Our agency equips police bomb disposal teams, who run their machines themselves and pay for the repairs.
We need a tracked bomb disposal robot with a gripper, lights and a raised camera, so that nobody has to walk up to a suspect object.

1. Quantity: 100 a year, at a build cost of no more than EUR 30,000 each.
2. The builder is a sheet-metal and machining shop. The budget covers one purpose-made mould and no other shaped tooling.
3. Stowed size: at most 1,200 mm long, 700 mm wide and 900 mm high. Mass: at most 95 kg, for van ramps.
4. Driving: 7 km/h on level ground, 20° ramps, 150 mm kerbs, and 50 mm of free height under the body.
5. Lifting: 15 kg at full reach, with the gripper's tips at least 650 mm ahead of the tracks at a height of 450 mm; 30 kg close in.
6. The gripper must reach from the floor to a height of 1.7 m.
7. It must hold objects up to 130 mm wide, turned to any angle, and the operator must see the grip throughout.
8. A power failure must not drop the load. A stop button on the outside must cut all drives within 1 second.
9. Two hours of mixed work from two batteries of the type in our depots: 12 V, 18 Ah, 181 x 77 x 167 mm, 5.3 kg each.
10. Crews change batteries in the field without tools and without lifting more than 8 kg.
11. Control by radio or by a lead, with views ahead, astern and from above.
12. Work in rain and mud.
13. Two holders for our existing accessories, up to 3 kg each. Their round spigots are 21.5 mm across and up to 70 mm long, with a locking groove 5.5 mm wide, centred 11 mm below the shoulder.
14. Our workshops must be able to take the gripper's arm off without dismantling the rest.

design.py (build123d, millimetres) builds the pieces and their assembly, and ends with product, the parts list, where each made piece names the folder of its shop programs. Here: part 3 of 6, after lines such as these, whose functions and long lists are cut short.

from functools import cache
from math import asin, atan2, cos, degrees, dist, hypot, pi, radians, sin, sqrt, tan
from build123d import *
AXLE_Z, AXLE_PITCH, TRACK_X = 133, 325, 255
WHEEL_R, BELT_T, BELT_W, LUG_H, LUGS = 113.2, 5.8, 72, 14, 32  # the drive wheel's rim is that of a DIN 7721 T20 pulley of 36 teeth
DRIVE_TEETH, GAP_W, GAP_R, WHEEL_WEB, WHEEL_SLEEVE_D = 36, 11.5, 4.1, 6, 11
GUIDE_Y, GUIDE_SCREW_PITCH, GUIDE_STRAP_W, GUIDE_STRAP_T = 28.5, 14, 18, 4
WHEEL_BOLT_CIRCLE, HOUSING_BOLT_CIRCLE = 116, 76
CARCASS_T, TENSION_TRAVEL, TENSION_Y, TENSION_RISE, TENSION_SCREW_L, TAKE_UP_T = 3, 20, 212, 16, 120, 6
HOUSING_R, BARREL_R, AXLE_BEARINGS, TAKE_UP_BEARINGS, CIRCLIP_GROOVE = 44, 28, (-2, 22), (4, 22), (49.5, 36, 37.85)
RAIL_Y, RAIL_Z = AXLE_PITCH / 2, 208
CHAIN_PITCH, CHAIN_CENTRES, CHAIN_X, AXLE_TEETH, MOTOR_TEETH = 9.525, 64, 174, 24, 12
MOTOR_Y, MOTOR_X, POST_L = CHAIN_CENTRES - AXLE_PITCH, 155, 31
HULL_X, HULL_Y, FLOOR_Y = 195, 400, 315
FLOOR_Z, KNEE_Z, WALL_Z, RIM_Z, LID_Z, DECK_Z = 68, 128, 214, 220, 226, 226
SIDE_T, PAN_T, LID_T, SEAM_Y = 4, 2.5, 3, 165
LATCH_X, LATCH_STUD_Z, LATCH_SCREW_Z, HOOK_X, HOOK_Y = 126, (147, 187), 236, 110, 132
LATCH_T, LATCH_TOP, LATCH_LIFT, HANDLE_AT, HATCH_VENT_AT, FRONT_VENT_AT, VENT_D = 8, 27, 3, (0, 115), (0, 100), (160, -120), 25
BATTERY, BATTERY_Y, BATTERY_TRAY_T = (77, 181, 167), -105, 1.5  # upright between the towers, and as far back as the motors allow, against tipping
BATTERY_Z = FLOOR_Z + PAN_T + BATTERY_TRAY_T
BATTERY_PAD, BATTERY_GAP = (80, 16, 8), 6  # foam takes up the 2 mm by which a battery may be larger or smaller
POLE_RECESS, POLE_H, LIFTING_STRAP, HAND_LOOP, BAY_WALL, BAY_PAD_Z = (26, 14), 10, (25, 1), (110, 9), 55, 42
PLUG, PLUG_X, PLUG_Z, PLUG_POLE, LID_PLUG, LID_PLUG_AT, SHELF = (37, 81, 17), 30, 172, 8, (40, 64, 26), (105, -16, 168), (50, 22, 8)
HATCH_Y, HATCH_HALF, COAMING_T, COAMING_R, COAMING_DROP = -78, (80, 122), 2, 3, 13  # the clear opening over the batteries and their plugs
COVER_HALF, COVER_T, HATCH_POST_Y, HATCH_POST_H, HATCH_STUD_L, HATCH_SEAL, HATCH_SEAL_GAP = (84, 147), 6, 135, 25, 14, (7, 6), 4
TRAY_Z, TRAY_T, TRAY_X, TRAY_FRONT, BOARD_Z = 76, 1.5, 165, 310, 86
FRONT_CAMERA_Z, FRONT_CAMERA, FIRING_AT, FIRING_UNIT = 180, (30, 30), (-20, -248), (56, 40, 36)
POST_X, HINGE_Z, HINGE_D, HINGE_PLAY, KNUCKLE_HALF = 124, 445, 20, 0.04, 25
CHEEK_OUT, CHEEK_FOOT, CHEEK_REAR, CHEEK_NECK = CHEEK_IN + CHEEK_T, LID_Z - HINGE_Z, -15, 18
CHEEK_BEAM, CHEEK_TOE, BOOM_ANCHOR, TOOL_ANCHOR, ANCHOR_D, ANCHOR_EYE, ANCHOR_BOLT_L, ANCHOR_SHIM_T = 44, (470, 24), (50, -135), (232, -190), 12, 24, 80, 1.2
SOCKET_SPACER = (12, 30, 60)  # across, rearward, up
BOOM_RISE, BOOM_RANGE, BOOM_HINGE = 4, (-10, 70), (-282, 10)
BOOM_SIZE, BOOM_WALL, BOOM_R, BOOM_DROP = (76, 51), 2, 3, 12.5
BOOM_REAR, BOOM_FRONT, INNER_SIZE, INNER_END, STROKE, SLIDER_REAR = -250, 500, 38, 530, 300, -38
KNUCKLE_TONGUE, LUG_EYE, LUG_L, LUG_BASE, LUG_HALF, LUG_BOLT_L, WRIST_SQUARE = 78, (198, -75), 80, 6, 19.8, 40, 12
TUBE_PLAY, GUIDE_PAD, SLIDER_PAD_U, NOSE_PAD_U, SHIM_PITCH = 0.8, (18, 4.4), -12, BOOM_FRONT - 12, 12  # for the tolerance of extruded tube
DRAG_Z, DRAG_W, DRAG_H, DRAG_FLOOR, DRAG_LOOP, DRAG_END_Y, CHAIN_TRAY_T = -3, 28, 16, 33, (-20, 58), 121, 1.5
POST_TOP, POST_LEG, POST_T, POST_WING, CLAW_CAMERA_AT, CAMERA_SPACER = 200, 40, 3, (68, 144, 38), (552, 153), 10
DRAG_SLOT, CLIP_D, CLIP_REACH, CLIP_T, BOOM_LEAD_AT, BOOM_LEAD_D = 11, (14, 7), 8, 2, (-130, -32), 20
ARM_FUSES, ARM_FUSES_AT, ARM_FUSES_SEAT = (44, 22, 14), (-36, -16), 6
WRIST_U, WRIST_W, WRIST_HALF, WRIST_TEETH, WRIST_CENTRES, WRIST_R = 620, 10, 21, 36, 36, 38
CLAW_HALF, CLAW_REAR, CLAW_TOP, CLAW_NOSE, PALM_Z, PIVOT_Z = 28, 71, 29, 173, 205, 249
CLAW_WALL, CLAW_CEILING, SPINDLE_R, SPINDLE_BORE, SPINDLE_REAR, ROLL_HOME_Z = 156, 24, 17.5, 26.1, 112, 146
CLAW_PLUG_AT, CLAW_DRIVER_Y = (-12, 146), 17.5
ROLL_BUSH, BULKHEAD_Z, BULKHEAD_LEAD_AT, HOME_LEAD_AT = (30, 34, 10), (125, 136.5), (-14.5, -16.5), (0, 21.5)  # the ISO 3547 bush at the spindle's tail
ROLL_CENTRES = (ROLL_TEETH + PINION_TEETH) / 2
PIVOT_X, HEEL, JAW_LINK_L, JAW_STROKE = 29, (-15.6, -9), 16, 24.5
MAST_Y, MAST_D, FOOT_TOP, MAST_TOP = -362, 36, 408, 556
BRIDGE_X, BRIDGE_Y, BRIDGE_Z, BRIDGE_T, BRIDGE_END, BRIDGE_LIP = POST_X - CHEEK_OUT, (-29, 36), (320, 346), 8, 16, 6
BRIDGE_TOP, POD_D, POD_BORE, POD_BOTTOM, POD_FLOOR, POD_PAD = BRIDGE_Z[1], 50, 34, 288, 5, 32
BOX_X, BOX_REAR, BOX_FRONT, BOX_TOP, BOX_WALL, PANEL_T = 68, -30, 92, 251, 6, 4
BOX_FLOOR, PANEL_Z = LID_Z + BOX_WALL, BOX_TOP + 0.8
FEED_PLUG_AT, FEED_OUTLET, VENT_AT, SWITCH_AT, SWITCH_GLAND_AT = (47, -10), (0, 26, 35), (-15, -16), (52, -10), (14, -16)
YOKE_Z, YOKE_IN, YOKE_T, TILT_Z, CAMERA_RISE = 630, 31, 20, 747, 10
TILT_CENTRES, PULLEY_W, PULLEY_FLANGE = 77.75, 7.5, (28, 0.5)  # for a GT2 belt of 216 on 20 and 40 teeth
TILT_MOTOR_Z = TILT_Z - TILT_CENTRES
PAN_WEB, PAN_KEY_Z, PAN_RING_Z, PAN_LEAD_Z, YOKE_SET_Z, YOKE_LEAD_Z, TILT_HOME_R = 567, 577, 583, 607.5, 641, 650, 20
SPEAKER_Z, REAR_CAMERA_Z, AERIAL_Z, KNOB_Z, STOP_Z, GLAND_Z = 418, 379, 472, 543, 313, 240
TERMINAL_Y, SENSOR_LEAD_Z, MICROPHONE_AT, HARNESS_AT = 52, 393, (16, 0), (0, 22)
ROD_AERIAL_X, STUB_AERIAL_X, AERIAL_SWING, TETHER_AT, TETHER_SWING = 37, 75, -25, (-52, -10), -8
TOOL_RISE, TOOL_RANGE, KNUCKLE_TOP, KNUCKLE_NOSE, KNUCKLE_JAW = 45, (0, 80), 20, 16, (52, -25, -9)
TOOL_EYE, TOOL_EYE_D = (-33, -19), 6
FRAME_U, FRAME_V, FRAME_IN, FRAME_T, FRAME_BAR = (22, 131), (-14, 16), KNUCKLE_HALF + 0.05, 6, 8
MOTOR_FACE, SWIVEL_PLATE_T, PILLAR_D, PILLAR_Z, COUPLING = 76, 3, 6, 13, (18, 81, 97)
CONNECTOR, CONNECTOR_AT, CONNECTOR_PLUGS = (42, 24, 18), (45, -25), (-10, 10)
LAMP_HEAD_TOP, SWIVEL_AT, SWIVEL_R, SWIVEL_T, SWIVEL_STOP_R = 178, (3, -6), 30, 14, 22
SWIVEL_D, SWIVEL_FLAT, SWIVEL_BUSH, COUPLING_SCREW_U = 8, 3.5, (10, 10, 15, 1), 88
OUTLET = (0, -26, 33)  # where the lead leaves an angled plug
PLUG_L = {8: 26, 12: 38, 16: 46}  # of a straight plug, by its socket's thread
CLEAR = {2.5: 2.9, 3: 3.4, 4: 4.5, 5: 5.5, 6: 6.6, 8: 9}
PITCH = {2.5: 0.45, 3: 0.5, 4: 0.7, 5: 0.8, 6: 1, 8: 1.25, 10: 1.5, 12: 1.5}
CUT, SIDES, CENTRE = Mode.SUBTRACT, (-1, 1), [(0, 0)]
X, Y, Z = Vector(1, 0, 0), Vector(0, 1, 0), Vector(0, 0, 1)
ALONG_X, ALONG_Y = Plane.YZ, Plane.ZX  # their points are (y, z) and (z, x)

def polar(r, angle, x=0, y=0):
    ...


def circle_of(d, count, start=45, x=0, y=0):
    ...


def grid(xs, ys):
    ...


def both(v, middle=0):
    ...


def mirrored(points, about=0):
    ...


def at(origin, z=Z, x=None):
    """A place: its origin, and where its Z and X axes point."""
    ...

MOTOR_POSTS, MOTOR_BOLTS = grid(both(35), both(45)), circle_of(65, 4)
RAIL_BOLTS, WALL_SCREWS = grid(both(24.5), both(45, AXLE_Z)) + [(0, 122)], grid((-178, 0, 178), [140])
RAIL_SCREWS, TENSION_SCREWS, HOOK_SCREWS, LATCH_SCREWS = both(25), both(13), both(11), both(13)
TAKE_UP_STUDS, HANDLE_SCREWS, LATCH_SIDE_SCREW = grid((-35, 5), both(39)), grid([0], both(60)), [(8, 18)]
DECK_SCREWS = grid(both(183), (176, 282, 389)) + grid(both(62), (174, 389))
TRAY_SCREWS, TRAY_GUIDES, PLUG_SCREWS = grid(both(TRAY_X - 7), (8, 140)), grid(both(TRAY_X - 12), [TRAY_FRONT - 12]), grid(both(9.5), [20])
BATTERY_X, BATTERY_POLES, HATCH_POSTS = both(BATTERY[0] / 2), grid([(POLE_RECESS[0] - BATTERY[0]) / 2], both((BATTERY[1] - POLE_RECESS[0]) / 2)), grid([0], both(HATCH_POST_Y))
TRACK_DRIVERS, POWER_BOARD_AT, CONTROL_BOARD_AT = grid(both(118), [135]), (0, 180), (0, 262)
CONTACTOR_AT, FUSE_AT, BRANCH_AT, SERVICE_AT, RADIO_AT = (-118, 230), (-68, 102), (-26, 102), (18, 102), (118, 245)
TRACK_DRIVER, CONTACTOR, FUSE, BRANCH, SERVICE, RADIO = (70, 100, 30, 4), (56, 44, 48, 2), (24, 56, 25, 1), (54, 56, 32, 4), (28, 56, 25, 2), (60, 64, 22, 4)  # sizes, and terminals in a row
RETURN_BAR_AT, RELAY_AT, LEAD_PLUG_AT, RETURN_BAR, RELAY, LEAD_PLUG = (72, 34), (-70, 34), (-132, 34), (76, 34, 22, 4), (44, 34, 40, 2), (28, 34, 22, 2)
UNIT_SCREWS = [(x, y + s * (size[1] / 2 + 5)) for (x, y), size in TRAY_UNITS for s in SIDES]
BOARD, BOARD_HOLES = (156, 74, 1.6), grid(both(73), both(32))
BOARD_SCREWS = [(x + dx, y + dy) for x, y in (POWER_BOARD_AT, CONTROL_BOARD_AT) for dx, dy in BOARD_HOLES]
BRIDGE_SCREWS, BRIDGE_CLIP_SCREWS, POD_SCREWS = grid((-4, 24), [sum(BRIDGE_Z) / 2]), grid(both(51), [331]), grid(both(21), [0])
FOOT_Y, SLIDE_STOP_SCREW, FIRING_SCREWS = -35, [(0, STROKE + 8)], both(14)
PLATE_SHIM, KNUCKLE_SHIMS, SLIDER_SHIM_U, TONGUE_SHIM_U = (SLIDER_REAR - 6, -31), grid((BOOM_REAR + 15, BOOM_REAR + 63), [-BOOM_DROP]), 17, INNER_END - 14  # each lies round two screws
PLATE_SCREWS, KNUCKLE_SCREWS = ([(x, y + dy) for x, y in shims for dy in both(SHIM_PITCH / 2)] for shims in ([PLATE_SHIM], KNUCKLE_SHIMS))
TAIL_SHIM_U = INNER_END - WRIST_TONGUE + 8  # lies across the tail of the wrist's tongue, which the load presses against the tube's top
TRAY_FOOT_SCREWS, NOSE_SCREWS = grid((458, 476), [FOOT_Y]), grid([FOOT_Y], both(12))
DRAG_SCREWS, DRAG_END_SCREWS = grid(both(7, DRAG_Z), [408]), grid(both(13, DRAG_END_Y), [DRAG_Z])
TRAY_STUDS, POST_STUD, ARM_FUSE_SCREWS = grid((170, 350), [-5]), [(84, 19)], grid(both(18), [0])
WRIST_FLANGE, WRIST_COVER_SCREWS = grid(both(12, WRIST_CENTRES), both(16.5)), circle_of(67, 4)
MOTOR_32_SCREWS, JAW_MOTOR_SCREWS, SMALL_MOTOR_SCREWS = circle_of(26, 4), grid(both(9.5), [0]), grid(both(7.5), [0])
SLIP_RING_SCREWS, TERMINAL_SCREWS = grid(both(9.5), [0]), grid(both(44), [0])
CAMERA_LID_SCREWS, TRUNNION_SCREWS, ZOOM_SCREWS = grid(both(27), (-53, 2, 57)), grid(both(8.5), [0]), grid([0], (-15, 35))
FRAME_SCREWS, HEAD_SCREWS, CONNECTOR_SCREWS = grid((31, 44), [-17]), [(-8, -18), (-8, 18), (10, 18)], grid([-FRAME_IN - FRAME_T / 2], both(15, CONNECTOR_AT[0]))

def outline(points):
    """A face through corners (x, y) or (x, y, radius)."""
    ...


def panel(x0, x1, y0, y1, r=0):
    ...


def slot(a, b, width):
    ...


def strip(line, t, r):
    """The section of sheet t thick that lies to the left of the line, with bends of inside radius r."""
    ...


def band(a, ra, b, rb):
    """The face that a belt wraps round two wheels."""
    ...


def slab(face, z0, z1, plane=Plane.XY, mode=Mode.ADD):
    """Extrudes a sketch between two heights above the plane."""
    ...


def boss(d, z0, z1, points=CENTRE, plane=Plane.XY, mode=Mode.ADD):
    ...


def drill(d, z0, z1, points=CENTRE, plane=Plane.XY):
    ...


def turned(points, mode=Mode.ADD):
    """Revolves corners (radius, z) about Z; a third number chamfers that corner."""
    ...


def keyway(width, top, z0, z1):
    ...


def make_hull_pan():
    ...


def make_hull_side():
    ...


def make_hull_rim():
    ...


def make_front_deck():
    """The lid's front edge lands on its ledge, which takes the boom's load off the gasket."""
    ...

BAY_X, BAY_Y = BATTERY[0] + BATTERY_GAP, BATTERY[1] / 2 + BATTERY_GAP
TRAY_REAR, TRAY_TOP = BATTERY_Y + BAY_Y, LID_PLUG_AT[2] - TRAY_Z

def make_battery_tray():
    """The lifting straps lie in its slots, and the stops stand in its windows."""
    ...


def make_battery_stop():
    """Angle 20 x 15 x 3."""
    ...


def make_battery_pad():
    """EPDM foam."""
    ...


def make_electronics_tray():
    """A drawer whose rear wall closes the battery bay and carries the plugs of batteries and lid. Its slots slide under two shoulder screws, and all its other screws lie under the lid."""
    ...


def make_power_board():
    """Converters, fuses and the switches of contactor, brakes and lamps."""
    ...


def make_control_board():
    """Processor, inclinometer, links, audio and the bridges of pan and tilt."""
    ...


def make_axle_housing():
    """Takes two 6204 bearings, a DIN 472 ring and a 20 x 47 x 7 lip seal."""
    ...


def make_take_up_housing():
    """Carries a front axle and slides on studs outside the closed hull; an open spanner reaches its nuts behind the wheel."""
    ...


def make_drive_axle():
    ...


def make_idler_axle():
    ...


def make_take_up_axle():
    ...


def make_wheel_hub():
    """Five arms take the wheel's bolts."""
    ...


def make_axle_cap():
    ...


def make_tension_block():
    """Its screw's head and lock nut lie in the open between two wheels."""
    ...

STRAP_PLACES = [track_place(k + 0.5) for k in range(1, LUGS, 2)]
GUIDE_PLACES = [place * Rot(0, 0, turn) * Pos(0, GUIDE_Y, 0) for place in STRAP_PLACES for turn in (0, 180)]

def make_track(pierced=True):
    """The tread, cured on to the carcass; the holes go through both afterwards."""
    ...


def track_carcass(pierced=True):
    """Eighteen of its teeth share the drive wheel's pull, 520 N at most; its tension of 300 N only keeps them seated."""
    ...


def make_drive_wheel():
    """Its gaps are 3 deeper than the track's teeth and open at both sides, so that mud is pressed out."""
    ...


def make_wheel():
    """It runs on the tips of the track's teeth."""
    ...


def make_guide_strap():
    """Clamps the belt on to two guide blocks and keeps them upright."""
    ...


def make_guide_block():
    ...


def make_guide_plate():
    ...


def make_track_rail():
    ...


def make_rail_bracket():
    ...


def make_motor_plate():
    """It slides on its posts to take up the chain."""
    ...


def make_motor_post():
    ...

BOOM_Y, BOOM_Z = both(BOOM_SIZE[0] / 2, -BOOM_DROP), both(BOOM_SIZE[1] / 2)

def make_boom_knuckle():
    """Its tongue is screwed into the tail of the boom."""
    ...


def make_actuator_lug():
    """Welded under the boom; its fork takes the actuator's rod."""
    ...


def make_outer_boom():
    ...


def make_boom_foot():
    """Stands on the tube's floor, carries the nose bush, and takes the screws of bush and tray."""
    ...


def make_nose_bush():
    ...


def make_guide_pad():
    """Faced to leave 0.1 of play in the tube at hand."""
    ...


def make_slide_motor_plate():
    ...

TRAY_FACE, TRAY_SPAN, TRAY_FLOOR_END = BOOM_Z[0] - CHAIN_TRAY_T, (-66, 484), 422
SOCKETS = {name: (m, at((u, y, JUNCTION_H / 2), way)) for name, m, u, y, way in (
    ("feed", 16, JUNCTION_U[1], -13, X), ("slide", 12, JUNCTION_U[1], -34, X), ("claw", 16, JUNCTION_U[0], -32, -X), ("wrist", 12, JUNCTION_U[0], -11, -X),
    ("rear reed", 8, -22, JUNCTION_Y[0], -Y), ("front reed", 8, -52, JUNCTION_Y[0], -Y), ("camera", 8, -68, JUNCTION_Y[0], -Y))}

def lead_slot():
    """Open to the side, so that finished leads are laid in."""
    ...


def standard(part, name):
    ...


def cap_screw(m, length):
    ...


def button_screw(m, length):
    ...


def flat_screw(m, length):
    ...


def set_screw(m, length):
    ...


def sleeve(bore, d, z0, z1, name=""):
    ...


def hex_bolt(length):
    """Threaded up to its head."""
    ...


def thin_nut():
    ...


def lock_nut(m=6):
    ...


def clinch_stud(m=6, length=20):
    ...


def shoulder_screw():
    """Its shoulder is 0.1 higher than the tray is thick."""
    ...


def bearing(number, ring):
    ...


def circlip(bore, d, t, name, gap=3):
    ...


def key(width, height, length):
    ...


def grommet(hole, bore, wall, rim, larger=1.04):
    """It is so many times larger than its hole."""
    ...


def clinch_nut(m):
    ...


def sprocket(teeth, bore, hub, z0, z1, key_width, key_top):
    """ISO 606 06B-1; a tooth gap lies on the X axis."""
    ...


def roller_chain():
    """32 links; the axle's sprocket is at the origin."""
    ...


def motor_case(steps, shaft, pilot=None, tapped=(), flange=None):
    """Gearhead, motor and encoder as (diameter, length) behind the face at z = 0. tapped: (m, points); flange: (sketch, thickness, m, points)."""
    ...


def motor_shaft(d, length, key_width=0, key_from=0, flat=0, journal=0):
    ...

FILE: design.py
def worm_wheel(module, teeth, face, hubs, bores, keyways):
    """hubs, bores: (diameter, from, to); keyways: (width, top). The teeth are drawn up to the pitch circle."""
    r = module * teeth / 2 - 0.15
    with BuildPart() as part:
        slab(outline([polar(q, (k + a) * 360 / teeth) for k in range(teeth) for q, a in ((r - 1.1 * module, 0.15), (r, 0.28), (r, 0.72), (r - 1.1 * module, 0.85))]), *both(face / 2))
        for hub in hubs:
            boss(*hub)
        for bore in bores:
            drill(*bore)
        for width, top in keyways:
            keyway(width, top, -40, 40)
    return part.part


def revolved(points):
    with BuildPart() as part:
        turned(points)
    return part.part


def brick(x, y, z0, z1, r=1, holes=None):
    """A plain case; holes: (diameter, from, to, points)."""
    with BuildPart() as part:
        slab(panel(*both(x / 2), *both(y / 2), r), z0, z1)
        if holes:
            drill(*holes)
    return part.part


def battery():
    """The terminals stand in recesses at two corners of its top."""
    (x, y, z), (wide, deep) = BATTERY, POLE_RECESS
    with BuildPart() as part:
        slab(panel(*both(x / 2), *both(y / 2), 4), 0, z)
        for u, v in BATTERY_POLES:
            slab(panel(*both(wide / 2, u), *both(wide / 2, v)), z - deep, z, mode=CUT)
        boss(10, z - deep, z - deep + POLE_H, BATTERY_POLES)
    return part.part


def lifting_strap():
    """It stays round its battery; the hand loop lies slack under the cover."""
    (width, t), (span, rise), y, z = LIFTING_STRAP, HAND_LOOP, BATTERY[1] / 2, BATTERY[2]
    with BuildPart() as part:
        slab(panel(*both(y + t), -t, z + t, t) - panel(-y, y, 0, z), *both(width / 2), ALONG_X)
        slab(strip(mirrored([(-span / 2 - rise, z), (-span / 2, z + rise)]), t, 5), *both(width / 2), ALONG_X)
    return part.part


def hatch_post():
    top = HATCH_POST_H + HATCH_STUD_L
    with BuildPart() as part:
        slab(outline(circle_of(11.5, 6, 0)), 0, HATCH_POST_H)
        turned([(0, HATCH_POST_H), (3, HATCH_POST_H), (3, top, 0.6), (0, top)])
        drill(6, 0, 12)
    return part.part


def terminal_row(size, side):
    x, y, _, count = size
    return [((k + 0.5) * x / count - x / 2, side * (y / 2 - 8)) for k in range(count)]


def tray_unit(size):
    """A cased unit with two ears and two rows of terminals on top."""
    x, y, z, _ = size
    with BuildPart() as part:
        slab(panel(*both(x / 2), *both(y / 2 + 10), 3), 0, 3)
        slab(panel(*both(x / 2), *both(y / 2), 3), 3, z - 6)
        boss(7, z - 6, z, terminal_row(size, -1) + terminal_row(size, 1))
        drill(CLEAR[4], 0, 3, grid([0], both(y / 2 + 5)))
    return part.part


def lead_nut():
    with BuildPart() as part:
        turned([(6.05, 0), (19, 0), (19, 4), (10.98, 4), (10.98, 22), (6.05, 22)])
        drill(CLEAR[4], 0, 4, grid(both(15), [0]))
    return part.part


def drag_links(places):
    """Cuts the gaps between the cross bars of the cable chain."""
    with Locations(*places):
        Box(6, 2 * DRAG_H, DRAG_W - 7, mode=CUT)


def drag_chain_bed():
    start, z = DRAG_LOOP[0] - 25, both(DRAG_W / 2, DRAG_Z)
    with BuildPart() as part:
        slab(outline([(start, DRAG_FLOOR), (418, DRAG_FLOOR), (418, DRAG_FLOOR + 3), (400, DRAG_FLOOR + 3), (400, DRAG_FLOOR + DRAG_H), (start, DRAG_FLOOR + DRAG_H)]), *z)
        slab(panel(start, 400, DRAG_FLOOR + 3, DRAG_FLOOR + DRAG_H - 2.5), z[0] + 3, z[1] - 3, mode=CUT)
        slab(panel(start, start + 70, DRAG_FLOOR + 3, DRAG_FLOOR + DRAG_H), z[0] + 3, z[1] - 3, mode=CUT)
        drag_links([Pos(x, DRAG_FLOOR + DRAG_H / 2, DRAG_Z) for x in range(start + 85, 395, 15)])
        drill(CLEAR[4], DRAG_FLOOR, DRAG_FLOOR + 3, DRAG_SCREWS, ALONG_Y)
    return part.part


def drag_chain_loop():
    """The bend and the upper run ride with the slide as one."""
    (x, r), z = DRAG_LOOP, both(DRAG_W / 2, DRAG_Z)
    y = DRAG_FLOOR + DRAG_H + 0.5 + r
    run = hypot(INNER_END - x, DRAG_END_Y - y)
    fall = degrees(atan2(DRAG_END_Y - y, INNER_END - x) - asin((r - DRAG_H / 2) / run))
    frame, length = Pos(x, y) * Rot(0, 0, fall), sqrt(run ** 2 - (r - DRAG_H / 2) ** 2) - 6

    def hook(outer, inner):
        return frame * (slot((0, 0), (length + r, 0), 2 * outer) - slot((0, 0), (length + r, 0), 2 * inner) - panel(0, 1000, -100, 0) - panel(length, 1000, 0, 100))

    with BuildPart() as part:
        slab(hook(r, r - DRAG_H), *z)
        slab(panel(INNER_END - 10, INNER_END, *both(18, DRAG_END_Y), 1), *z)
        slab(hook(r - 2.5, r - DRAG_H + 2.5), z[0] + 3, z[1] - 3, mode=CUT)
        drag_links([frame * Pos(s, r - DRAG_H / 2, DRAG_Z) for s in range(7, int(length) - 12, 15)] + [frame * Rot(0, 0, a) * Pos(0, r - DRAG_H / 2, DRAG_Z) for a in range(8, 175, 16)])
        slab(lead_slot(), INNER_END - 11, INNER_END, ALONG_X, CUT)
        drill(4, INNER_END - 10, INNER_END, DRAG_END_SCREWS, ALONG_X)
    return part.part


def claw_camera():
    with BuildPart() as part:
        slab(panel(-18, 18, -15, 15, 6), -38, 0)
        boss(22, 17, 26, [(0, -19)], ALONG_X)
        drill(4, -10, 0, grid([0], both(9)))
    return part.part


def zoom_camera():
    with BuildPart() as part:
        slab(panel(-19, 19, -32, 40, 2), 0, 42)
        boss(32, 40, 55, [(22, 0)], ALONG_Y)
        drill(3, 0, 7, ZOOM_SCREWS)
    return part.part


def claw_slip_ring():
    with BuildPart() as part:
        slab(slot(*SLIP_RING_SCREWS, 12), 0, 4)
        boss(12.5, 0, 29)
        drill(7.9, 14, 29)
        drill(3, 0, 4, SLIP_RING_SCREWS)
    return part.part


def claw_slip_rotor():
    """Its cup holds the jaw motor's plug and the slack of the leads; its ribs grip in the spindle."""
    rear, r = SPINDLE_REAR - CLAW_REAR, SPINDLE_BORE / 2 + 0.05
    return revolved([(0, 14.1), (3.9, 14.1), (3.9, 30), (11, 30), (11, rear - 0.5), (r, rear - 0.5), (r, rear + 6, 0.5), (11.5, rear + 6), (11.5, rear + 1), (9.5, rear + 1), (9.5, 31.5), (0, 31.5)])


def firing_unit():
    """Its base is at z = 0; the posts for the disruptor's leads and the key switch face to the right."""
    x, y, z = FIRING_UNIT
    with BuildPart() as part:
        slab(panel(*both(y / 2), -z, 0, 6), *both(x / 2), ALONG_X)
        boss(7, x / 2, x / 2 + 12, grid(both(13), (-9, -27)), ALONG_X)
        boss(13, x / 2, x / 2 + 9, [(0, -z / 2)], ALONG_X)
        drill(4, 0, -9, grid(FIRING_SCREWS, [0]))
    return part.part


def peel_shim():
    with BuildPart() as part:
        slab(panel(*both(SHIM_PITCH), *both(SHIM_PITCH / 2), 1), 0, TUBE_PLAY)
        drill(CLEAR[5], 0, TUBE_PLAY, grid(both(SHIM_PITCH / 2), [0]))
    return part.part


def pulley(teeth, bore, flat, flanged=False):
    d, t = PULLEY_FLANGE
    with BuildPart() as part:
        boss(2 * teeth / pi - 0.5, 0, PULLEY_W)
        if flanged:
            boss(d, 0, t)
            boss(d, PULLEY_W - t, PULLEY_W)
        drill(bore, 0, PULLEY_W)
        slab(panel(bore / 2 - flat, bore / 2 + 0.5, *both(bore / 2)), 0, PULLEY_W)
    return part.part


def tilt_belt():
    small, big = (teeth / pi - 0.25 for teeth in (20, 40))
    with BuildPart() as part:
        slab(band((0, TILT_Z), big + 1.3, (0, TILT_MOTOR_Z), small + 1.3) - band((0, TILT_Z), big, (0, TILT_MOTOR_Z), small), 0, 6)
    return part.part


def knob(m, length, d, high, lobes=0):
    with BuildPart() as part:
        turned([(0, -length), (m / 2, -length, 0.5), (m / 2, 0), (d / 2 - 5 * bool(lobes), 0), (d / 2 - 5 * bool(lobes), high, 1), (0, high)])
        if lobes:
            boss(11, 2, high - 1.5, circle_of(d - 11, lobes, 90))
    return part.part


def bow_handle():
    half = HANDLE_SCREWS[1][1]
    with BuildPart() as part:
        slab(outline(mirrored([(-half - 5, 0), (-half - 5, 36, 14)])) - outline(mirrored([(5 - half, 0), (5 - half, 29, 6)])), -6, 6, ALONG_X)
        drill(5, 0, 12, HANDLE_SCREWS)
    return part.part


def hull_vent():
    """Its ribs are 0.3 larger in radius than its hole."""
    with BuildPart() as part:
        turned([(10, -6), (VENT_D / 2 + 0.3, -6), (VENT_D / 2 + 0.3, 0), (18, 0), (18, 12, 2), (0, 12), (0, 9), (10, 9)])
        for plane, slit in ((ALONG_X, panel(-6, 6, 3, 9)), (ALONG_Y, panel(3, 9, -6, 6))):
            slab(slit, -18, 18, plane, CUT)
    return part.part


def lit_camera(d, length, flange=0):
    """A lens in a ring of eight lamps."""
    with BuildPart() as part:
        boss(d, 0, length)
        if flange:
            boss(d + 8, length - flange, length)
        drill(0.4 * d, length - 2, length)
        drill(4, length - 1, length, circle_of(0.7 * d, 8))
    return part.part


def speaker():
    with BuildPart() as part:
        turned([(0, -24), (21.5, -24), (21.5, 1, 0.8), (18, 1), (18, 0), (0, 0)])
        drill(2.5, -2, 0, CENTRE + circle_of(13, 6) + circle_of(26, 12))
    return part.part


def angled_plug(m, thread):
    """A panel socket with its plug, whose lead leaves toward -Y."""
    socket = [(0, -thread), (m / 2, -thread), (m / 2, 0), (10, 0), (10, 4), (8, 4)]
    with BuildPart() as part:
        turned([*socket, (8, 8), (11, 8, 1), (11, 22, 1), (8, 22), (8, 42, 3), (0, 42)])
        boss(14, OUTLET[1], 0, [(OUTLET[2], 0)], ALONG_Y)
    return part.part


def feed_plug():
    """A bayonet socket M22 with its plug, whose lead leaves toward +Y."""
    with BuildPart() as part:
        turned([(0, -10), (11, -10), (11, 0), (15, 0), (15, 3), (13, 3), (13, 6), (17.5, 6, 1), (17.5, 25, 1.5), (15, 25), (15, 46, 4), (0, 46)])
        drill(3, 6, 25, circle_of(36, 14))
        boss(16, 0, FEED_OUTLET[1], [(FEED_OUTLET[2], 0)], ALONG_Y)
    return part.part


def connector_block():
    """It stands on z = 0; two sockets with their plugs face +Y."""
    x, y, z = CONNECTOR
    with BuildPart() as part:
        slab(panel(*both(x / 2), *both(y / 2), 3), 0, z)
        for u in CONNECTOR_PLUGS:
            slab(panel(*both(3, u * 0.6), *both(y / 2 - 3), 1), z - 2, z, mode=CUT)
        boss(13, y / 2, y / 2 + 12, grid([z / 2], CONNECTOR_PLUGS), ALONG_Y)
        boss(9, y / 2 + 12, y / 2 + PLUG_L[8], grid([z / 2], CONNECTOR_PLUGS), ALONG_Y)
        drill(CLEAR[3], 0, z, [(u - CONNECTOR_AT[0], v - CONNECTOR_AT[1]) for v, u in CONNECTOR_SCREWS])
    return part.part


def actuator_case(sizes):
    """Rear eye, gear housing, tube, and the motor beside it; the rod runs along X."""
    closed, _, tube, rod, motor, motor_l, apart = sizes
    gear = 16 + tube
    with BuildPart() as part:
        slab(outline([(-12, -12, 11.9), (16, -12), (16, 12), (-12, 12, 11.9)]), *both(ANCHOR_EYE / 2))
        slab(band((0, 0), tube / 2 + 4, (-apart, 0), motor / 2 + 2), 16, gear, ALONG_X)
        boss(tube, gear, closed - 45, plane=ALONG_X)
        boss(motor, gear, gear + motor_l, [(-apart, 0)], ALONG_X)
        drill(rod + 0.1, gear, closed, plane=ALONG_X)
        drill(ANCHOR_D + 0.03, *both(ANCHOR_EYE / 2))
    return part.part


def actuator_rod(sizes, pin):
    """It runs back along -X from its eye."""
    closed, _, tube, rod, *_ = sizes
    with BuildPart() as part:
        boss(rod, 20 + tube - closed, -pin / 2 - 2, plane=ALONG_X)
        slab(outline([(-rod, -pin - 2), (pin + 2, -pin - 2, pin + 1.9), (pin + 2, pin + 2, pin + 1.9), (-rod, pin + 2)]) & panel(-pin - 2, 20, -20, 20), *both(rod / 2 + 0.05))
        drill(pin + 0.04, -rod, rod)
    return part.part


def shoulder_bolt(length):
    """ISO 7379, 12 across, with an M10 thread."""
    with BuildPart() as part:
        turned([(0, -length - 16), (5, -length - 16, 0.8), (5, -length), (5.98, -length, 0.3), (5.98, 0), (9, 0), (9, 9, 0.8), (0, 9)])
        slab(outline(circle_of(6.9, 6, 0)), 4, 9, mode=CUT)
    return part.part


def flanged_bush():
    d, length, flange, t = SWIVEL_BUSH
    return revolved([(SWIVEL_D / 2, t - length), (d / 2 + 0.03, t - length, 0.3), (d / 2 + 0.03, 0), (flange / 2, 0), (flange / 2, t), (SWIVEL_D / 2, t)])


def roll_bush():
    """Its bore is drawn as it is once pressed in."""
    bore, d, length = ROLL_BUSH
    return revolved([(bore / 2 + 0.03, -length, 0.3), (d / 2 + 0.04, -length, 0.5), (d / 2 + 0.04, 0), (bore / 2 + 0.03, 0, 0.3)])


def camera_nut():
    with BuildPart() as part:
        slab(outline(circle_of(41.6, 6, 0)), 0, 6)
        drill(FRONT_CAMERA[0], 0, 6)
    return part.part

def straight_plug(m):
    """A panel socket with its plug."""
    r, length = m / 2, PLUG_L[m]
    return revolved([(0, -7), (r, -7), (r, 0), (1.25 * r, 0), (1.25 * r, 3), (r, 3), (r, 5), (1.3 * r, 5, 0.5), (1.3 * r, length / 2, 0.5), (r, length / 2), (0.85 * r, length), (0, length)])


def lamp(d):
    with BuildPart() as part:
        turned([(0, 0), (d / 2, 0, 1), (d / 2, 44), (d / 2 - 1, 45), (d / 2, 46), (d / 2, 59, 1), (d / 2 - 4, 59), (d / 2 - 5, 56), (6, 50), (3, 50), (2, 53), (0, 53)])
        drill(6, 0, 14)
    return part.part


def light_diode():
    with BuildPart() as part:
        turned([(0, 0), (2.9, 0), (2.9, 1), (2.5, 1), (2.5, 6.1), (0, 6.1)])
        with Locations((0, 0, 6.1)):
            Sphere(2.5)
        slab(panel(1, 1.5, -0.25, 0.25), -4, 0)
        slab(panel(-1.5, -1, -0.25, 0.25), -4, 0)
    return standard(part.part, "LED 5")


def stud_mounted(m, stud, d, length, tip=2):
    """An aerial, plug or switch that stands on its own thread."""
    return revolved([(0, -stud), (m / 2, -stud), (m / 2, 0), (d / 2, 0), (d / 2, length, tip), (0, length)])


# ---------------------------------------------------------------- Where things stand

ORIGIN, FLIP, ON_X, ON_Y = Location(), Rot(180, 0, 0), ALONG_X.location, ALONG_Y.location
AXLES = [at((s * HULL_X, y, AXLE_Z), s * X, Y) for y in (-AXLE_PITCH, 0, AXLE_PITCH) for s in SIDES]
AXLE_SEATS = [axle * Pos(0, 0, z) for axle, seats in zip(AXLES, [AXLE_BEARINGS] * 4 + [TAKE_UP_BEARINGS] * 2) for z in seats]
WHEELS = [f"{side} {place}" for place in ("drive", "middle wheel", "front wheel") for side in ("left", "right")]
MOTORS, MOTOR_BODIES = [at((s * MOTOR_X, MOTOR_Y, AXLE_Z), s * X, Y) for s in SIDES], ["left motor", "right motor"]
TRACKS = [at((s * TRACK_X, 0, AXLE_Z), X, Y) for s in SIDES]
GUIDES = [track * place for track in TRACKS for place in GUIDE_PLACES]
BRACKETS = [at((s * HULL_X, y, 0), -s * Y, s * X) for y in both(RAIL_Y) for s in SIDES]
TENSIONERS = [at((s * HULL_X, TENSION_Y, AXLE_Z), s * X, Y) for s in SIDES]
BAY, HATCH, HANDLE = Pos(0, BATTERY_Y, BATTERY_Z), Pos(0, HATCH_Y, LID_Z), at((*HANDLE_AT, LID_Z), Z, Y)
BATTERIES, COVER = [BAY * Pos(x, 0) for x in BATTERY_X], HATCH * Pos(0, 0, HATCH_POST_H)
BATTERY_PADS = [*(BAY * at((s * BAY_X, 0, 10), -s * X, Y) for s in SIDES), *(BAY * at((x, s * BAY_Y, BAY_PAD_Z), -s * Y, X) for x in both(BAY_X / 2) for s in SIDES),
                *(COVER * at((x + 24, BATTERY_Y - HATCH_Y, -ply * BATTERY_GAP), -Z, Y) for ply in (0, 1) for x in BATTERY_X)]
BATTERY_SOCKETS, LID_SOCKET = [at((x, TRAY_REAR + TRAY_T, PLUG_Z), Y, X) for x in both(PLUG_X)], Pos(LID_PLUG_AT)
TRAY, MAST, FIRING = Pos(0, 0, TRAY_Z), Pos(0, MAST_Y, 0), at((*FIRING_AT, LID_Z), -Z, X)
POSTS = [Pos(s * POST_X, MAST_Y, 0) for s in SIDES]
ACCESSORY_POSTS = [POSTS[0] * Pos(0, -SOCKET_SPACER[1]), POSTS[1]]
HINGES, BACKS = [post * at((0, 0, HINGE_Z), X, Y) for post in POSTS], [post * at((0, CHEEK_REAR, 0), -Y, X) for post in POSTS]
KNUCKLES, ARMS = [hinge * Rot(0, 0, rise) for hinge, rise in zip(HINGES, (TOOL_RISE, BOOM_RISE))], ["tool arm", "boom"]
TOOL, BOOM = KNUCKLES[0], KNUCKLES[1] * Pos(BOOM_HINGE).inverse()
ANCHORS, EYES = [hinge * Pos(p) for hinge, p in zip(HINGES, (TOOL_ANCHOR, BOOM_ANCHOR))], [TOOL * Pos(TOOL_EYE), BOOM * Pos(LUG_EYE)]
ANCHOR_FACE = ANCHORS[1] * Pos(0, 0, CHEEK_OUT)
CASES, RODS = ([at(end.position, X, eye.position - anchor.position) for end, anchor, eye in zip(ends, ANCHORS, EYES)] for ends in (ANCHORS, EYES))
CASE_BODIES, ROD_BODIES = ["tool actuator", "boom actuator"], ["tool rod", "boom rod"]
JUNCTION = BOOM * at((PLATE_SHIM[0], 0, TRAY_FACE), -Z, -X)
JUNCTION_PLUGS = {size: [JUNCTION * place for m, place in SOCKETS.values() if m == size] for size in PLUG_L}
FUSE_SEAT = JUNCTION * Pos(*ARM_FUSES_AT, ARM_FUSES_SEAT)
CLIPS, CLIP_BODIES = [*(BOOM * at((*p, TRAY_FACE), -Z, X) for p in TRAY_STUDS), BOOM * at((INNER_END + POST_T, *POST_STUD[0]), X)], ["boom", "boom", "slide"]
GUIDE_PADS = [BOOM * at(u * X + way * INNER_SIZE / 2, way) for u in (NOSE_PAD_U, SLIDER_PAD_U) for way in (Y, Z)]
TUBE_SHIMS = [*(BOOM * at((*middle, BOOM_Z[1] - BOOM_WALL - TUBE_PLAY), Z, Y) for middle in (PLATE_SHIM, *KNUCKLE_SHIMS)),
              *(BOOM * at(u * X + way * (INNER_SIZE / 2 - BOOM_WALL - TUBE_PLAY), way, along) for u, way, along in ((SLIDER_SHIM_U, Y, X), (TAIL_SHIM_U, Y, Z), (TONGUE_SHIM_U, Z, X)))]
SLIDE_MOTOR = BOOM * ON_X * Pos(0, 0, SLIDER_REAR - 12)
WRIST = BOOM * Pos(WRIST_U, WRIST_W)
WRIST_WORM = WRIST * at((0, WRIST_CENTRES, 0), -X, Y)
WRIST_MOTOR = WRIST_WORM * Pos(0, 0, WRIST_R) * FLIP
CLAW = WRIST * Rot(0, 0, -90)
ROLL = CLAW * at((0, 0, 0), X, -Z)
ROLL_MOTOR = ROLL * Pos(0, -ROLL_CENTRES, CLAW_WALL)
CLAW_SOCKET = ROLL * at((-CLAW_HALF, *CLAW_PLUG_AT), -X, -Y)
JAWS = [ROLL * at((s * PIVOT_X, 0, PIVOT_Z), -s * Y, s * X) for s in SIDES]
LINK_BODIES, CRANK_BODIES, ROCKER_BODIES, JAW_BODIES = ([f"{side} {name}" for side in ("right", "left")] for name in ("link", "crank", "rocker", "jaw"))
LINK_PINS = [jaw * Pos(HEEL[0], HEEL[1] - JAW_LINK_L) for jaw in JAWS]
PANEL, GLAND_WALL, BRIDGE_FACE, SENSORS = MAST * Pos(0, 0, PANEL_Z + PANEL_T), *(MAST * at((0, y, 0), -Y, X) for y in (BOX_REAR, BRIDGE_Y[0], -24))
BRIDGE_CLIPS = [BRIDGE_FACE * Pos(p) * Rot(0, 0, -90 * s) for s, p in zip(SIDES, BRIDGE_CLIP_SCREWS)]
TERMINALS, TETHER = MAST * Pos(0, TERMINAL_Y, BOX_FLOOR), MAST * Pos(*TETHER_AT, BRIDGE_TOP) * Rot(0, 0, TETHER_SWING)
AERIALS = MAST * Pos(0, 0, AERIAL_Z) * Rot(0, 0, AERIAL_SWING)
YOKE_ARMS = [MAST * at((s * YOKE_IN, 0, 0), s * X, s * Y) for s in SIDES]
TILT, TILT_MOTOR = MAST * Pos(0, 0, TILT_Z) * Rot(CAMERA_RISE, 0, 0), YOKE_ARMS[1] * Pos(0, TILT_MOTOR_Z)
TRUNNIONS = [TILT * at((s * 24, 0, 0), s * X, s * Y) for s in SIDES]
HOME_SWITCHES = [MAST * Rot(0, 0, 135) * at((7.5, 0, PAN_WEB + 8.5), X, Z), YOKE_ARMS[0] * Pos(0, TILT_Z - TILT_HOME_R, 7), ROLL * at((0, CLAW_CEILING, ROLL_HOME_Z), -Y, Z)]
LAMP_FACE, SWIVEL_AXIS, TOOL_CONNECTOR = TOOL * ON_Y, TOOL * ON_X * Pos(SWIVEL_AT), TOOL * at((CONNECTOR_AT[0], FRAME_V[1], CONNECTOR_AT[1]), Y, -X)
SWIVEL, SWIVEL_MOTOR = (SWIVEL_AXIS * Pos(0, 0, u) for u in (LAMP_HEAD_TOP, MOTOR_FACE))
REAR_WALL = at((0, -HULL_Y, 0), -Y, X)
LATCHES = [REAR_WALL * Pos(x, 0) for x in both(LATCH_X)]


def on(frames, z=0, points=CENTRE, way=1):
    """Places at a height in one frame or in each of several; way = -1 turns them over."""
    return [f * Pos(x, y, z) * (FLIP if way < 0 else ORIGIN) for f in (frames if isinstance(frames, list) else [frames]) for x, y in points]


def facing(frames, z, points=CENTRE):
    """Places that face outward on both sides of a frame."""
    return [p for f in (frames if isinstance(frames, list) else [frames]) for s in SIDES for p in on(f, s * z, points, s)]


def each(items, count):
    return [item for item in items for _ in range(count)]


def tapped(m, points, z0, z1, pitch=None, male=False, plane=Plane.XY):
    return [{"male": male, "d": m, "pitch": pitch or PITCH[m], "from": plane.from_local_coords((x, y, z0)), "to": plane.from_local_coords((x, y, z1))} for x, y in points]


def stud(m, length, pitch=None):
    return tapped(m, CENTRE, 0, -length, pitch, True)


PIECES, PARTS, PLACES, BODIES = {}, {}, {}, {"hull": []}


def copies(name, body, part, places, facts):
    PIECES[name], PARTS[name], PLACES[name] = facts, part, places if isinstance(places, list) else [places]
    for k in range(len(PLACES[name])):
        BODIES.setdefault(body if isinstance(body, str) else body[k], []).append(f"{name}-{k + 1}")
    return [place * part for place in PLACES[name]]


def made(name, body, part, places, stuff):
    return copies(name, body, part, places, {"folder": name.lower().replace(" ", "_").replace("-", "_"), "material": stuff[0], "finish": stuff[1]})


def bought(name, body, part, places, sold_as=None, **facts):
    return copies(name, body, part, places, {"bought": sold_as or part.label, **facts})


COATED_SHEET, COATED_6061 = ("aluminium 5052-H32", "#262320 paint"), ("aluminium 6061-T6", "#262320 paint")
BLACK_SHEET, BLACK, BLACK_7075 = (("aluminium " + grade, "#2b2622 anodised aluminium") for grade in ("5052-H32", "6061-T6", "7075-T6"))
BARE_SHEET, BRIGHT, STAINLESS = ("aluminium 5052-H32", "aluminium"), ("aluminium 6061-T6", "aluminium"), ("stainless steel 303", "stainless steel")
STEEL, BRONZE, ACETAL, FR4 = ("alloy steel 42CrMo4", "blackened steel"), ("phosphor bronze", "bronze"), ("acetal (POM)", "black plastic"), ("FR4", "green plastic")
STAINLESS_304, HDPE, BLACK_HDPE = ("stainless steel 304", "stainless steel"), ("HDPE", "#cfd2d4 plastic"), ("HDPE", "black plastic")
GEAR_STEEL, SHAFT_STEEL = ("case-hardening steel 16MnCr5", "blackened steel"), ("stainless steel 420", "stainless steel")
TRACK_RUBBER, NITRILE, FOAM = ("rubber NR", "#3a3a38 rubber"), ("rubber NBR", "black rubber"), ("foam", "black rubber")
DRIVE_MOTOR = "brushless geared motor 24 V 500 W 3600 rpm, planetary 10:1, with spring brake and encoder"
BOOM_DRIVE = "sealed ball-screw linear actuator 24 V 150 W, 4000 N, 200 stroke, 15 mm/s, with spring brake, end switches, absolute encoder and built-in CAN driver"
TOOL_DRIVE = "sealed self-locking linear actuator 24 V 40 W, 750 N, 100 stroke, 12 mm/s, with end switches, absolute encoder and built-in CAN driver"
SWIVEL_DRIVE = "geared motor 24 V 3 W 2250 rpm, planetary 300:1, with slip clutch, multi-turn encoder and built-in CAN driver"
SLIDE_DRIVE = "brushless geared motor 24 V 30 W 7000 rpm, planetary 14:1, with Tr12x3 lead screw, thrust bearing, nut, encoder and built-in CAN driver"
WRIST_GEARMOTOR = "brushless geared motor 24 V 45 W 7200 rpm, planetary 86:1, with multi-turn encoder and built-in CAN driver"
ROLL_GEARMOTOR = "flat brushless geared motor 24 V 30 W 4200 rpm, planetary 190:1, with spring brake and Hall encoder"
JAW_DRIVE = "brushless geared motor 24 V 45 W 7800 rpm, planetary 29:1, with Hall encoder and M6 spindle in a 2.7 kN thrust bearing"
PAN_MOTOR, TILT_GEARMOTOR = (f"geared motor 24 V 3 W {rpm} rpm, planetary 300:1, with slip clutch and encoder" for rpm in (2250, 3000))
WRIST_SET = f"worm reducer set, module 1.5, {WRIST_TEETH}:1, ground worm and bronze wheel"
DRAG_CHAIN = "nylon cable chain 28 x 16, radius 50, with snap-open cross bars and open end brackets"
CLAW_RING, PAN_RING = "capsule slip ring, 12 ways, 3 A, with plug", "through-bore slip ring 12 x 26, 12 ways, 2 A"
HYBRID = "2 poles 15 A, 4 signal poles and 3 coaxial"
DARK, SHINY, RUBBER = "black plastic", "stainless steel", "black rubber"
RED, GREY, PALE = "#a3201a rubber", "#3f4042 rubber", "#a9acae rubber"

if __name__ == "__main__":
    wrist_flange = [(y - WRIST_CENTRES, z) for y, z in WRIST_FLANGE]
    small_motor = motor_case([(20, 24), (19.6, 32)], 4, tapped=(3, SMALL_MOTOR_SCREWS))
    assembly = Compound(children=[
        # Hull
        *made("Hull pan", "hull", make_hull_pan(), ON_X, COATED_SHEET),  # Hull pan
        *made("Hull side", "hull", make_hull_side(), on(ON_X, -HULL_X) + on(ON_X, HULL_X - SIDE_T), COATED_SHEET),  # Hull side
        *made("Hull rim", "hull", make_hull_rim(), ORIGIN, COATED_SHEET),  # Hull rim
        *made("Battery tray", "hull", make_battery_tray(), ON_X * Pos(BATTERY_Y, BATTERY_Z), COATED_SHEET),  # Battery tray
        *made("Battery stop", "hull", make_battery_stop(), [at((s * BAY_X, BATTERY_Y, FLOOR_Z + PAN_T), -s * Y, s * X) for s in SIDES], COATED_6061),  # Battery stop
        *bought("Floor standoff", "hull", sleeve(4, 7.1, 0, 8, "STANDOFF M4x8"), on(ORIGIN, FLOOR_Z, TRAY_SCREWS + TRAY_GUIDES)),  # Floor standoff
        *bought("Tray guide", "hull", shoulder_screw(), on(TRAY, 0, TRAY_GUIDES), "shoulder screw DIN 923 M4x1.6", finish=SHINY, grams=1.8, threads=stud(4, 6)),  # Tray guide
        *bought("Latch stud", "hull", clinch_stud(), on(LATCHES, -PAN_T, grid([0], LATCH_STUD_Z))),  # Latch stud
        *bought("Wall nut", "hull", clinch_nut(4), on(REAR_WALL, -PAN_T, WALL_SCREWS, -1)),  # Wall nut
        *bought("Wall screw", "hull", button_screw(4, 6), on(REAR_WALL, 0, WALL_SCREWS), finish=SHINY),  # Wall screw
        *bought("Front camera", "hull", lit_camera(*FRONT_CAMERA, 3), on(ON_Y, HULL_Y + 3 - FRONT_CAMERA[1], [(FRONT_CAMERA_Z, 0)]), "sealed panel camera 12 V 3 W with a ring of white LEDs, M30x1.5 body", finish="black paint", grams=50, threads=tapped(30, CENTRE, 0, FRONT_CAMERA[1] - 3, 1.5, True)),  # Front camera
        *bought("Camera nut", "hull", camera_nut(), on(ON_Y, HULL_Y - PAN_T, [(FRONT_CAMERA_Z, 0)], -1), "lock nut M30x1.5 for a panel mount", finish=SHINY, material="brass", grams=20, threads=tapped(30, CENTRE, 0, 6, 1.5)),  # Camera nut
        *bought("Hull vent", "hull", hull_vent(), on(ON_Y, HULL_Y, [FRONT_VENT_AT]) + on(COVER, COVER_T, [HATCH_VENT_AT]), "push-in hooded vent 25 with splash filter, 2.8 cm2 free", finish=RUBBER, material="rubber EPDM", grams=10),  # Hull vent
        # Axles and wheels
        *made("Axle housing", "hull", make_axle_housing(), AXLES[:4], BLACK),  # Axle housing
        *bought("Housing screw", "hull", cap_screw(6, 12), on(AXLES[:4], -SIDE_T, circle_of(HOUSING_BOLT_CIRCLE, 4), -1)),  # Housing screw
        *made("Take-up housing", "hull", make_take_up_housing(), AXLES[4:], BLACK),  # Take-up housing
        *bought("Take-up stud", "hull", clinch_stud(), on(AXLES[4:], -SIDE_T, TAKE_UP_STUDS)),  # Take-up stud
        *bought("Take-up washer", "hull", sleeve(6.4, 12, 0, 1.6, "ISO7089 M6"), on(AXLES[4:], TAKE_UP_T, TAKE_UP_STUDS)),  # Take-up washer
        *bought("Take-up nut", "hull", lock_nut(), on(AXLES[4:], TAKE_UP_T + 1.6, TAKE_UP_STUDS)),  # Take-up nut
        *made("Drive axle", WHEELS[:2], make_drive_axle(), AXLES[:2], SHAFT_STEEL),  # Drive axle
        *made("Idler axle", WHEELS[2:4], make_idler_axle(), AXLES[2:4], SHAFT_STEEL),  # Idler axle
        *made("Take-up axle", WHEELS[4:], make_take_up_axle(), AXLES[4:], SHAFT_STEEL),  # Take-up axle
        *bought("Axle bearing outer", "hull", bearing("6204", "outer"), AXLE_SEATS, grams=76),  # Axle bearing outer
        *bought("Axle bearing inner", each(WHEELS, 2), bearing("6204", "inner"), AXLE_SEATS, grams=30),  # Axle bearing inner
        *bought("Axle circlip", "hull", circlip(41, CIRCLIP_GROOVE[0], 1.75, "circlip DIN 472 47x1.75"), on(AXLES, CIRCLIP_GROOVE[1]), finish="blackened steel", material="spring steel", flexible=True, grams=7),  # Axle circlip
        *bought("Axle seal", "hull", revolved([(9.7, 5), (14, 4), (14, 0), (23.6, 0), (23.6, 7), (9.7, 7)]), on(AXLES, 38), "radial lip seal 20x47x7", finish=RUBBER, material="rubber NBR", grams=14),  # Axle seal
        *bought("Axle key", WHEELS + WHEELS[:2], key(6, 6, 18), on(AXLES, 60, [(5.5, 0)]) + on(AXLES[:2], -16.5, [(5.5, 0)]), material="steel C45", grams=5),  # Axle key
        *made("Wheel hub", WHEELS, make_wheel_hub(), AXLES, BLACK_7075),  # Wheel hub
        *made("Axle cap", WHEELS + WHEELS[:2], make_axle_cap(), on(AXLES, 73) + on(AXLES[:2], -27, way=-1), BRIGHT),  # Axle cap
        *bought("Axle screw", WHEELS + WHEELS[:2], flat_screw(6, 20), on(AXLES, 79) + on(AXLES[:2], -33, way=-1), finish=SHINY),  # Axle screw
        *made("Drive wheel", WHEELS[:2], make_drive_wheel(), on(AXLES[:2], TRACK_X - HULL_X), BLACK_HDPE),  # Drive wheel
        *made("Wheel", WHEELS[2:], make_wheel(), on(AXLES[2:], TRACK_X - HULL_X), BLACK_HDPE),  # Wheel
        *bought("Wheel sleeve", each(WHEELS, 5), sleeve(8.2, WHEEL_SLEEVE_D, 0, WHEEL_WEB), on(AXLES, TRACK_X - HULL_X, circle_of(WHEEL_BOLT_CIRCLE, 5, 90)), "spacer sleeve 8.2 x 11 x 6", finish="zinc steel", material="mild steel S235", grams=2),  # Wheel sleeve
        *bought("Wheel bolt", each(WHEELS, 5), button_screw(8, 14), on(AXLES, TRACK_X - HULL_X + WHEEL_WEB, circle_of(WHEEL_BOLT_CIRCLE, 5, 90)), finish=SHINY),  # Wheel bolt
        *made("Tension block", "hull", make_tension_block(), TENSIONERS, BLACK),  # Tension block
        *bought("Tension block screw", "hull", cap_screw(6, 16), on(TENSIONERS, -SIDE_T, grid([0], TENSION_SCREWS), -1)),  # Tension block screw
        *bought("Tension screw", "hull", hex_bolt(TENSION_SCREW_L), on([t * ON_X for t in TENSIONERS], AXLE_PITCH - BARREL_R - TENSION_SCREW_L - TENSION_Y, [(0, TENSION_RISE)], -1)),  # Tension screw
        *bought("Tension nut", "hull", thin_nut(), on([t * ON_X for t in TENSIONERS], -10, [(0, TENSION_RISE)], -1)),  # Tension nut
        # Tracks
        *made("Rail bracket", "hull", make_rail_bracket(), BRACKETS, BLACK_SHEET),  # Rail bracket
        *bought("Bracket bolt", "hull", button_screw(6, 20), on([b * ON_X for b in BRACKETS], 3, [(z, y) for y, z in RAIL_BOLTS]), finish=SHINY),  # Bracket bolt
        *bought("Bracket nut", "hull", lock_nut(), [at((s * (HULL_X - SIDE_T), y0 + y, z), -s * X) for y0 in both(RAIL_Y) for s in SIDES for y, z in RAIL_BOLTS]),  # Bracket nut
        *made("Track rail", "hull", make_track_rail(), [ON_X * Pos(y, RAIL_Z, x) for y in both(RAIL_Y) for x in both(TRACK_X)], HDPE),  # Track rail
        *bought("Rail screw", "hull", button_screw(6, 20), on([b * ON_Y for b in BRACKETS], RAIL_Z - 3, grid(RAIL_SCREWS, [TRACK_X - HULL_X]), -1)),  # Rail screw
        *made("Track", "hull", make_track(), TRACKS, TRACK_RUBBER),  # Track
        *bought("Track carcass", "hull", track_carcass(), TRACKS, "endless timing belt DIN 7721 T20, 101 teeth, slit to 72, teeth ground off to a 25 wide band, polyester cord in rubber", finish=TRACK_RUBBER[1], material="rubber NR", grams=625),  # Track carcass
        *made("Guide strap", "hull", make_guide_strap(), [track * place * Pos(0, 0, BELT_T) for track in TRACKS for place in STRAP_PLACES], BLACK),  # Guide strap
        *made("Guide block", "hull", make_guide_block(), GUIDES, BLACK),  # Guide block
        *made("Guide plate", "hull", make_guide_plate(), [g * at((0, 7.5, 0), Y, -X) for g in GUIDES], BLACK),  # Guide plate
        *bought("Belt screw", "hull", flat_screw(6, 20), on(GUIDES, BELT_T + GUIDE_STRAP_T), finish=SHINY),  # Belt screw
        *bought("Guide screw", "hull", cap_screw(4, 12), on([g * ON_Y for g in GUIDES], 11.5, grid([-5], both(GUIDE_SCREW_PITCH / 2))), finish=SHINY),  # Guide screw
        # Track drives
        *bought("Drive gearmotor", "hull", motor_case([(80, 52), (90, 56), (76, 32)], 14, (50, 4), (5, MOTOR_BOLTS)), MOTORS, DRIVE_MOTOR, finish="black paint", grams=2700, threads=tapped(5, MOTOR_BOLTS, 0, -15)),  # Drive gearmotor
        *bought("Drive motor shaft", MOTOR_BODIES, motor_shaft(14, 31, 5, 8), MOTORS, DRIVE_MOTOR, finish="steel", grams=80),  # Drive motor shaft
        *made("Motor plate", "hull", make_motor_plate(), MOTORS, BRIGHT),  # Motor plate
        *bought("Drive motor screw", "hull", cap_screw(5, 14), on(MOTORS, 5, MOTOR_BOLTS)),  # Drive motor screw
        *made("Motor post", "hull", make_motor_post(), on(MOTORS, 5, MOTOR_POSTS), BRIGHT),  # Motor post
        *bought("Motor plate screw", "hull", cap_screw(6, 16), on(MOTORS, 0, MOTOR_POSTS, -1)),  # Motor plate screw
        *bought("Motor post screw", "hull", button_screw(6, 20), on(MOTORS, HULL_X - MOTOR_X, MOTOR_POSTS), finish=SHINY),  # Motor post screw

        *bought("Motor sprocket", MOTOR_BODIES, sprocket(MOTOR_TEETH, 14, 25, -2.6, 13, 5, 9.3), on(MOTORS, CHAIN_X - MOTOR_X), "sprocket 06B-1, 12 teeth, bore 14 with keyway", finish="steel", material="steel C45", grams=55, threads=tapped(5, [(9, 0)], 12.5, 7, plane=ALONG_Y)),  # Motor sprocket
        *bought("Sprocket set screw", MOTOR_BODIES, set_screw(5, 5), on([m * ON_Y for m in MOTORS], 12, [(CHAIN_X - MOTOR_X + 9, 0)])),  # Sprocket set screw
        *bought("Axle sprocket", WHEELS[:2], sprocket(AXLE_TEETH, 18, 28, -6, 14, 6, 11.8), on(AXLES[:2], CHAIN_X - HULL_X), "sprocket 06B-1, 24 teeth, bore 18 with keyway", finish="steel", material="steel C45", grams=190),  # Axle sprocket
        *bought("Drive chain", "hull", roller_chain(), on(AXLES[:2], CHAIN_X - HULL_X), "roller chain 06B-1, pitch 9.525, 32 links", finish="blackened steel", material="steel C45", grams=124),  # Drive chain
        # Supply and electronics
        *bought("Battery", "hull", battery(), BATTERIES, "sealed lead-acid battery 12 V 18 Ah", finish="dark grey plastic", material="ABS", grams=5300),  # Battery
        *made("Battery pad", "hull", make_battery_pad(), BATTERY_PADS, FOAM),  # Battery pad
        *bought("Lifting strap", "hull", lifting_strap(), BATTERIES, "battery lifting strap with hand loop, polyester webbing 25 wide", finish="black fabric", material="fabric", grams=22),  # Lifting strap
        *bought("Plug nut", "hull", clinch_nut(3), on([*BATTERY_SOCKETS, LID_SOCKET], -TRAY_T, PLUG_SCREWS, -1)),  # Plug nut
        *bought("Battery plug", "hull", brick(*PLUG[:2], 0, PLUG[2], 2, (CLEAR[3], 0, PLUG[2], PLUG_SCREWS)), BATTERY_SOCKETS, "latching battery plug and socket, 2 poles, 120 A on 16 mm2", finish="#a3201a plastic", material="PC", grams=60),  # Battery plug
        *bought("Plug screw", "hull", cap_screw(3, 20), on(BATTERY_SOCKETS, PLUG[2], PLUG_SCREWS)),  # Plug screw
        *bought("Lid plug", "hull", brick(*LID_PLUG[:2], 0, LID_PLUG[2], 3, (CLEAR[3], 0, LID_PLUG[2], PLUG_SCREWS)), LID_SOCKET, "latching plug and socket, 7 poles 25 A, 34 signal poles and 8 coaxial inserts", finish=DARK, material="PC", grams=70),  # Lid plug
        *bought("Lid plug screw", "hull", cap_screw(3, 30), on(LID_SOCKET, LID_PLUG[2], PLUG_SCREWS)),  # Lid plug screw
        *made("Electronics tray", "hull", make_electronics_tray(), TRAY, BARE_SHEET),  # Electronics tray
        *bought("Tray screw", "hull", button_screw(4, 8), on(TRAY, TRAY_T, TRAY_SCREWS)),  # Tray screw
        *bought("Unit nut", "hull", clinch_nut(4), on(TRAY, 0, UNIT_SCREWS, -1)),  # Unit nut
        *bought("Board standoff", "hull", sleeve(3, 4.2, 0, 10, "STANDOFF M3x10"), on(TRAY, 0, BOARD_SCREWS)),  # Board standoff
        *made("Power board", "hull", make_power_board(), Pos(*POWER_BOARD_AT, BOARD_Z), FR4),  # Power board
        *made("Control board", "hull", make_control_board(), Pos(*CONTROL_BOARD_AT, BOARD_Z), FR4),  # Control board
        *bought("Board screw", "hull", button_screw(3, 8), on(ORIGIN, BOARD_Z + BOARD[2], BOARD_SCREWS)),  # Board screw
        *bought("Track driver", "hull", tray_unit(TRACK_DRIVER), on(TRAY, TRAY_T, TRACK_DRIVERS), "brushless motor driver 24 V, 40 A, 60 A peak, CAN", finish="#27408b anodised aluminium", grams=230),  # Track driver
        *bought("Contactor", "hull", tray_unit(CONTACTOR), on(TRAY, TRAY_T, [CONTACTOR_AT]), "sealed contactor 24 V coil 3 W, 150 A", finish=DARK, grams=190),  # Contactor
        *bought("Main fuse", "hull", tray_unit(FUSE), on(TRAY, TRAY_T, [FUSE_AT]), "MIDI fuse 125 A in its holder", finish=DARK, grams=35),  # Main fuse
        *bought("Branch fuses", "hull", tray_unit(BRANCH), on(TRAY, TRAY_T, [BRANCH_AT]), "cartridge fuse block, 4 ways, with slow fuses of 60, 60, 25 and 5 A", finish=DARK, grams=70),  # Branch fuses
        *bought("Service fuses", "hull", tray_unit(SERVICE), on(TRAY, TRAY_T, [SERVICE_AT]), "blade fuse block, 2 ways, with fuses of 15 and 7.5 A", finish=DARK, grams=25),  # Service fuses
        *bought("Return bar", "hull", tray_unit(RETURN_BAR), on(TRAY, TRAY_T, [RETURN_BAR_AT]), "negative busbar 150 A, tinned copper, 8 studs M5, on an insulating base", finish=DARK, grams=90),  # Return bar
        *bought("Stop relay", "hull", tray_unit(RELAY), on(TRAY, TRAY_T, [RELAY_AT]), "safety relay 24 V coil 1 W, 6 A, drops out after 0.5 s", finish="#d9b310 plastic", grams=70),  # Stop relay
        *bought("Lead plug", "hull", tray_unit(LEAD_PLUG), on(TRAY, TRAY_T, [LEAD_PLUG_AT]), "latching plug and socket, 2 poles 15 A, 10 signal poles and 1 coaxial insert", finish=DARK, material="PC", grams=20),  # Lead plug
        *bought("Radio", "hull", tray_unit(RADIO), on(TRAY, TRAY_T, [RADIO_AT]), "radio 12 V 6 W for data, video and two-way audio, with 6-way video switch and wired video output", finish="aluminium", grams=110),  # Radio
        *bought("Unit screw", "hull", button_screw(4, 8), on(TRAY, TRAY_T + 3, UNIT_SCREWS)),  # Unit screw
        *made("Front deck", "hull", make_front_deck(), ORIGIN, BLACK),  # Front deck
        *bought("Deck screw", "hull", button_screw(6, 12), on(ORIGIN, DECK_Z, DECK_SCREWS), finish=SHINY),  # Deck screw
        # Boom
        *made("Boom knuckle", "boom", make_boom_knuckle(), BOOM, BLACK),  # Boom knuckle
        *bought("Knuckle screw", "boom", button_screw(5, 16), facing(BOOM, BOOM_Z[1], KNUCKLE_SCREWS), finish="blackened steel"),  # Knuckle screw
        *made("Actuator lug", "boom", make_actuator_lug(), BOOM, COATED_6061),  # Actuator lug
        *made("Outer boom", "boom", make_outer_boom(), BOOM, COATED_6061),  # Outer boom
        *bought("Boom grommet", "boom", grommet(BOOM_LEAD_D, 5, BOOM_WALL, 25), on(BOOM, BOOM_Z[0], [BOOM_LEAD_AT], -1), "slit push-in grommet 20 x 5", finish=RUBBER, material="rubber NBR", grams=2),  # Boom grommet
        *made("Boom foot", "boom", make_boom_foot(), BOOM, BRIGHT),  # Boom foot
        *made("Nose bush", "boom", make_nose_bush(), BOOM, ACETAL),  # Nose bush
        *made("Guide pad", each(("boom", "slide"), 2), make_guide_pad(), GUIDE_PADS, ACETAL),  # Guide pad
        *bought("Tube shim", each(("boom", "slide"), 3), peel_shim(), TUBE_SHIMS, "self-adhesive laminated shim 24 x 12 x 1.6, peeled in steps of 0.05 to fill the gap", finish="aluminium", material="aluminium 1050-H14", grams=0.5),  # Tube shim
        *bought("Nose screw", "boom", button_screw(4, 12), on(BOOM * ON_X, BOOM_FRONT + 4, NOSE_SCREWS)),  # Nose screw
        *made("Slide motor plate", "boom", make_slide_motor_plate(), BOOM, BRIGHT),  # Slide motor plate
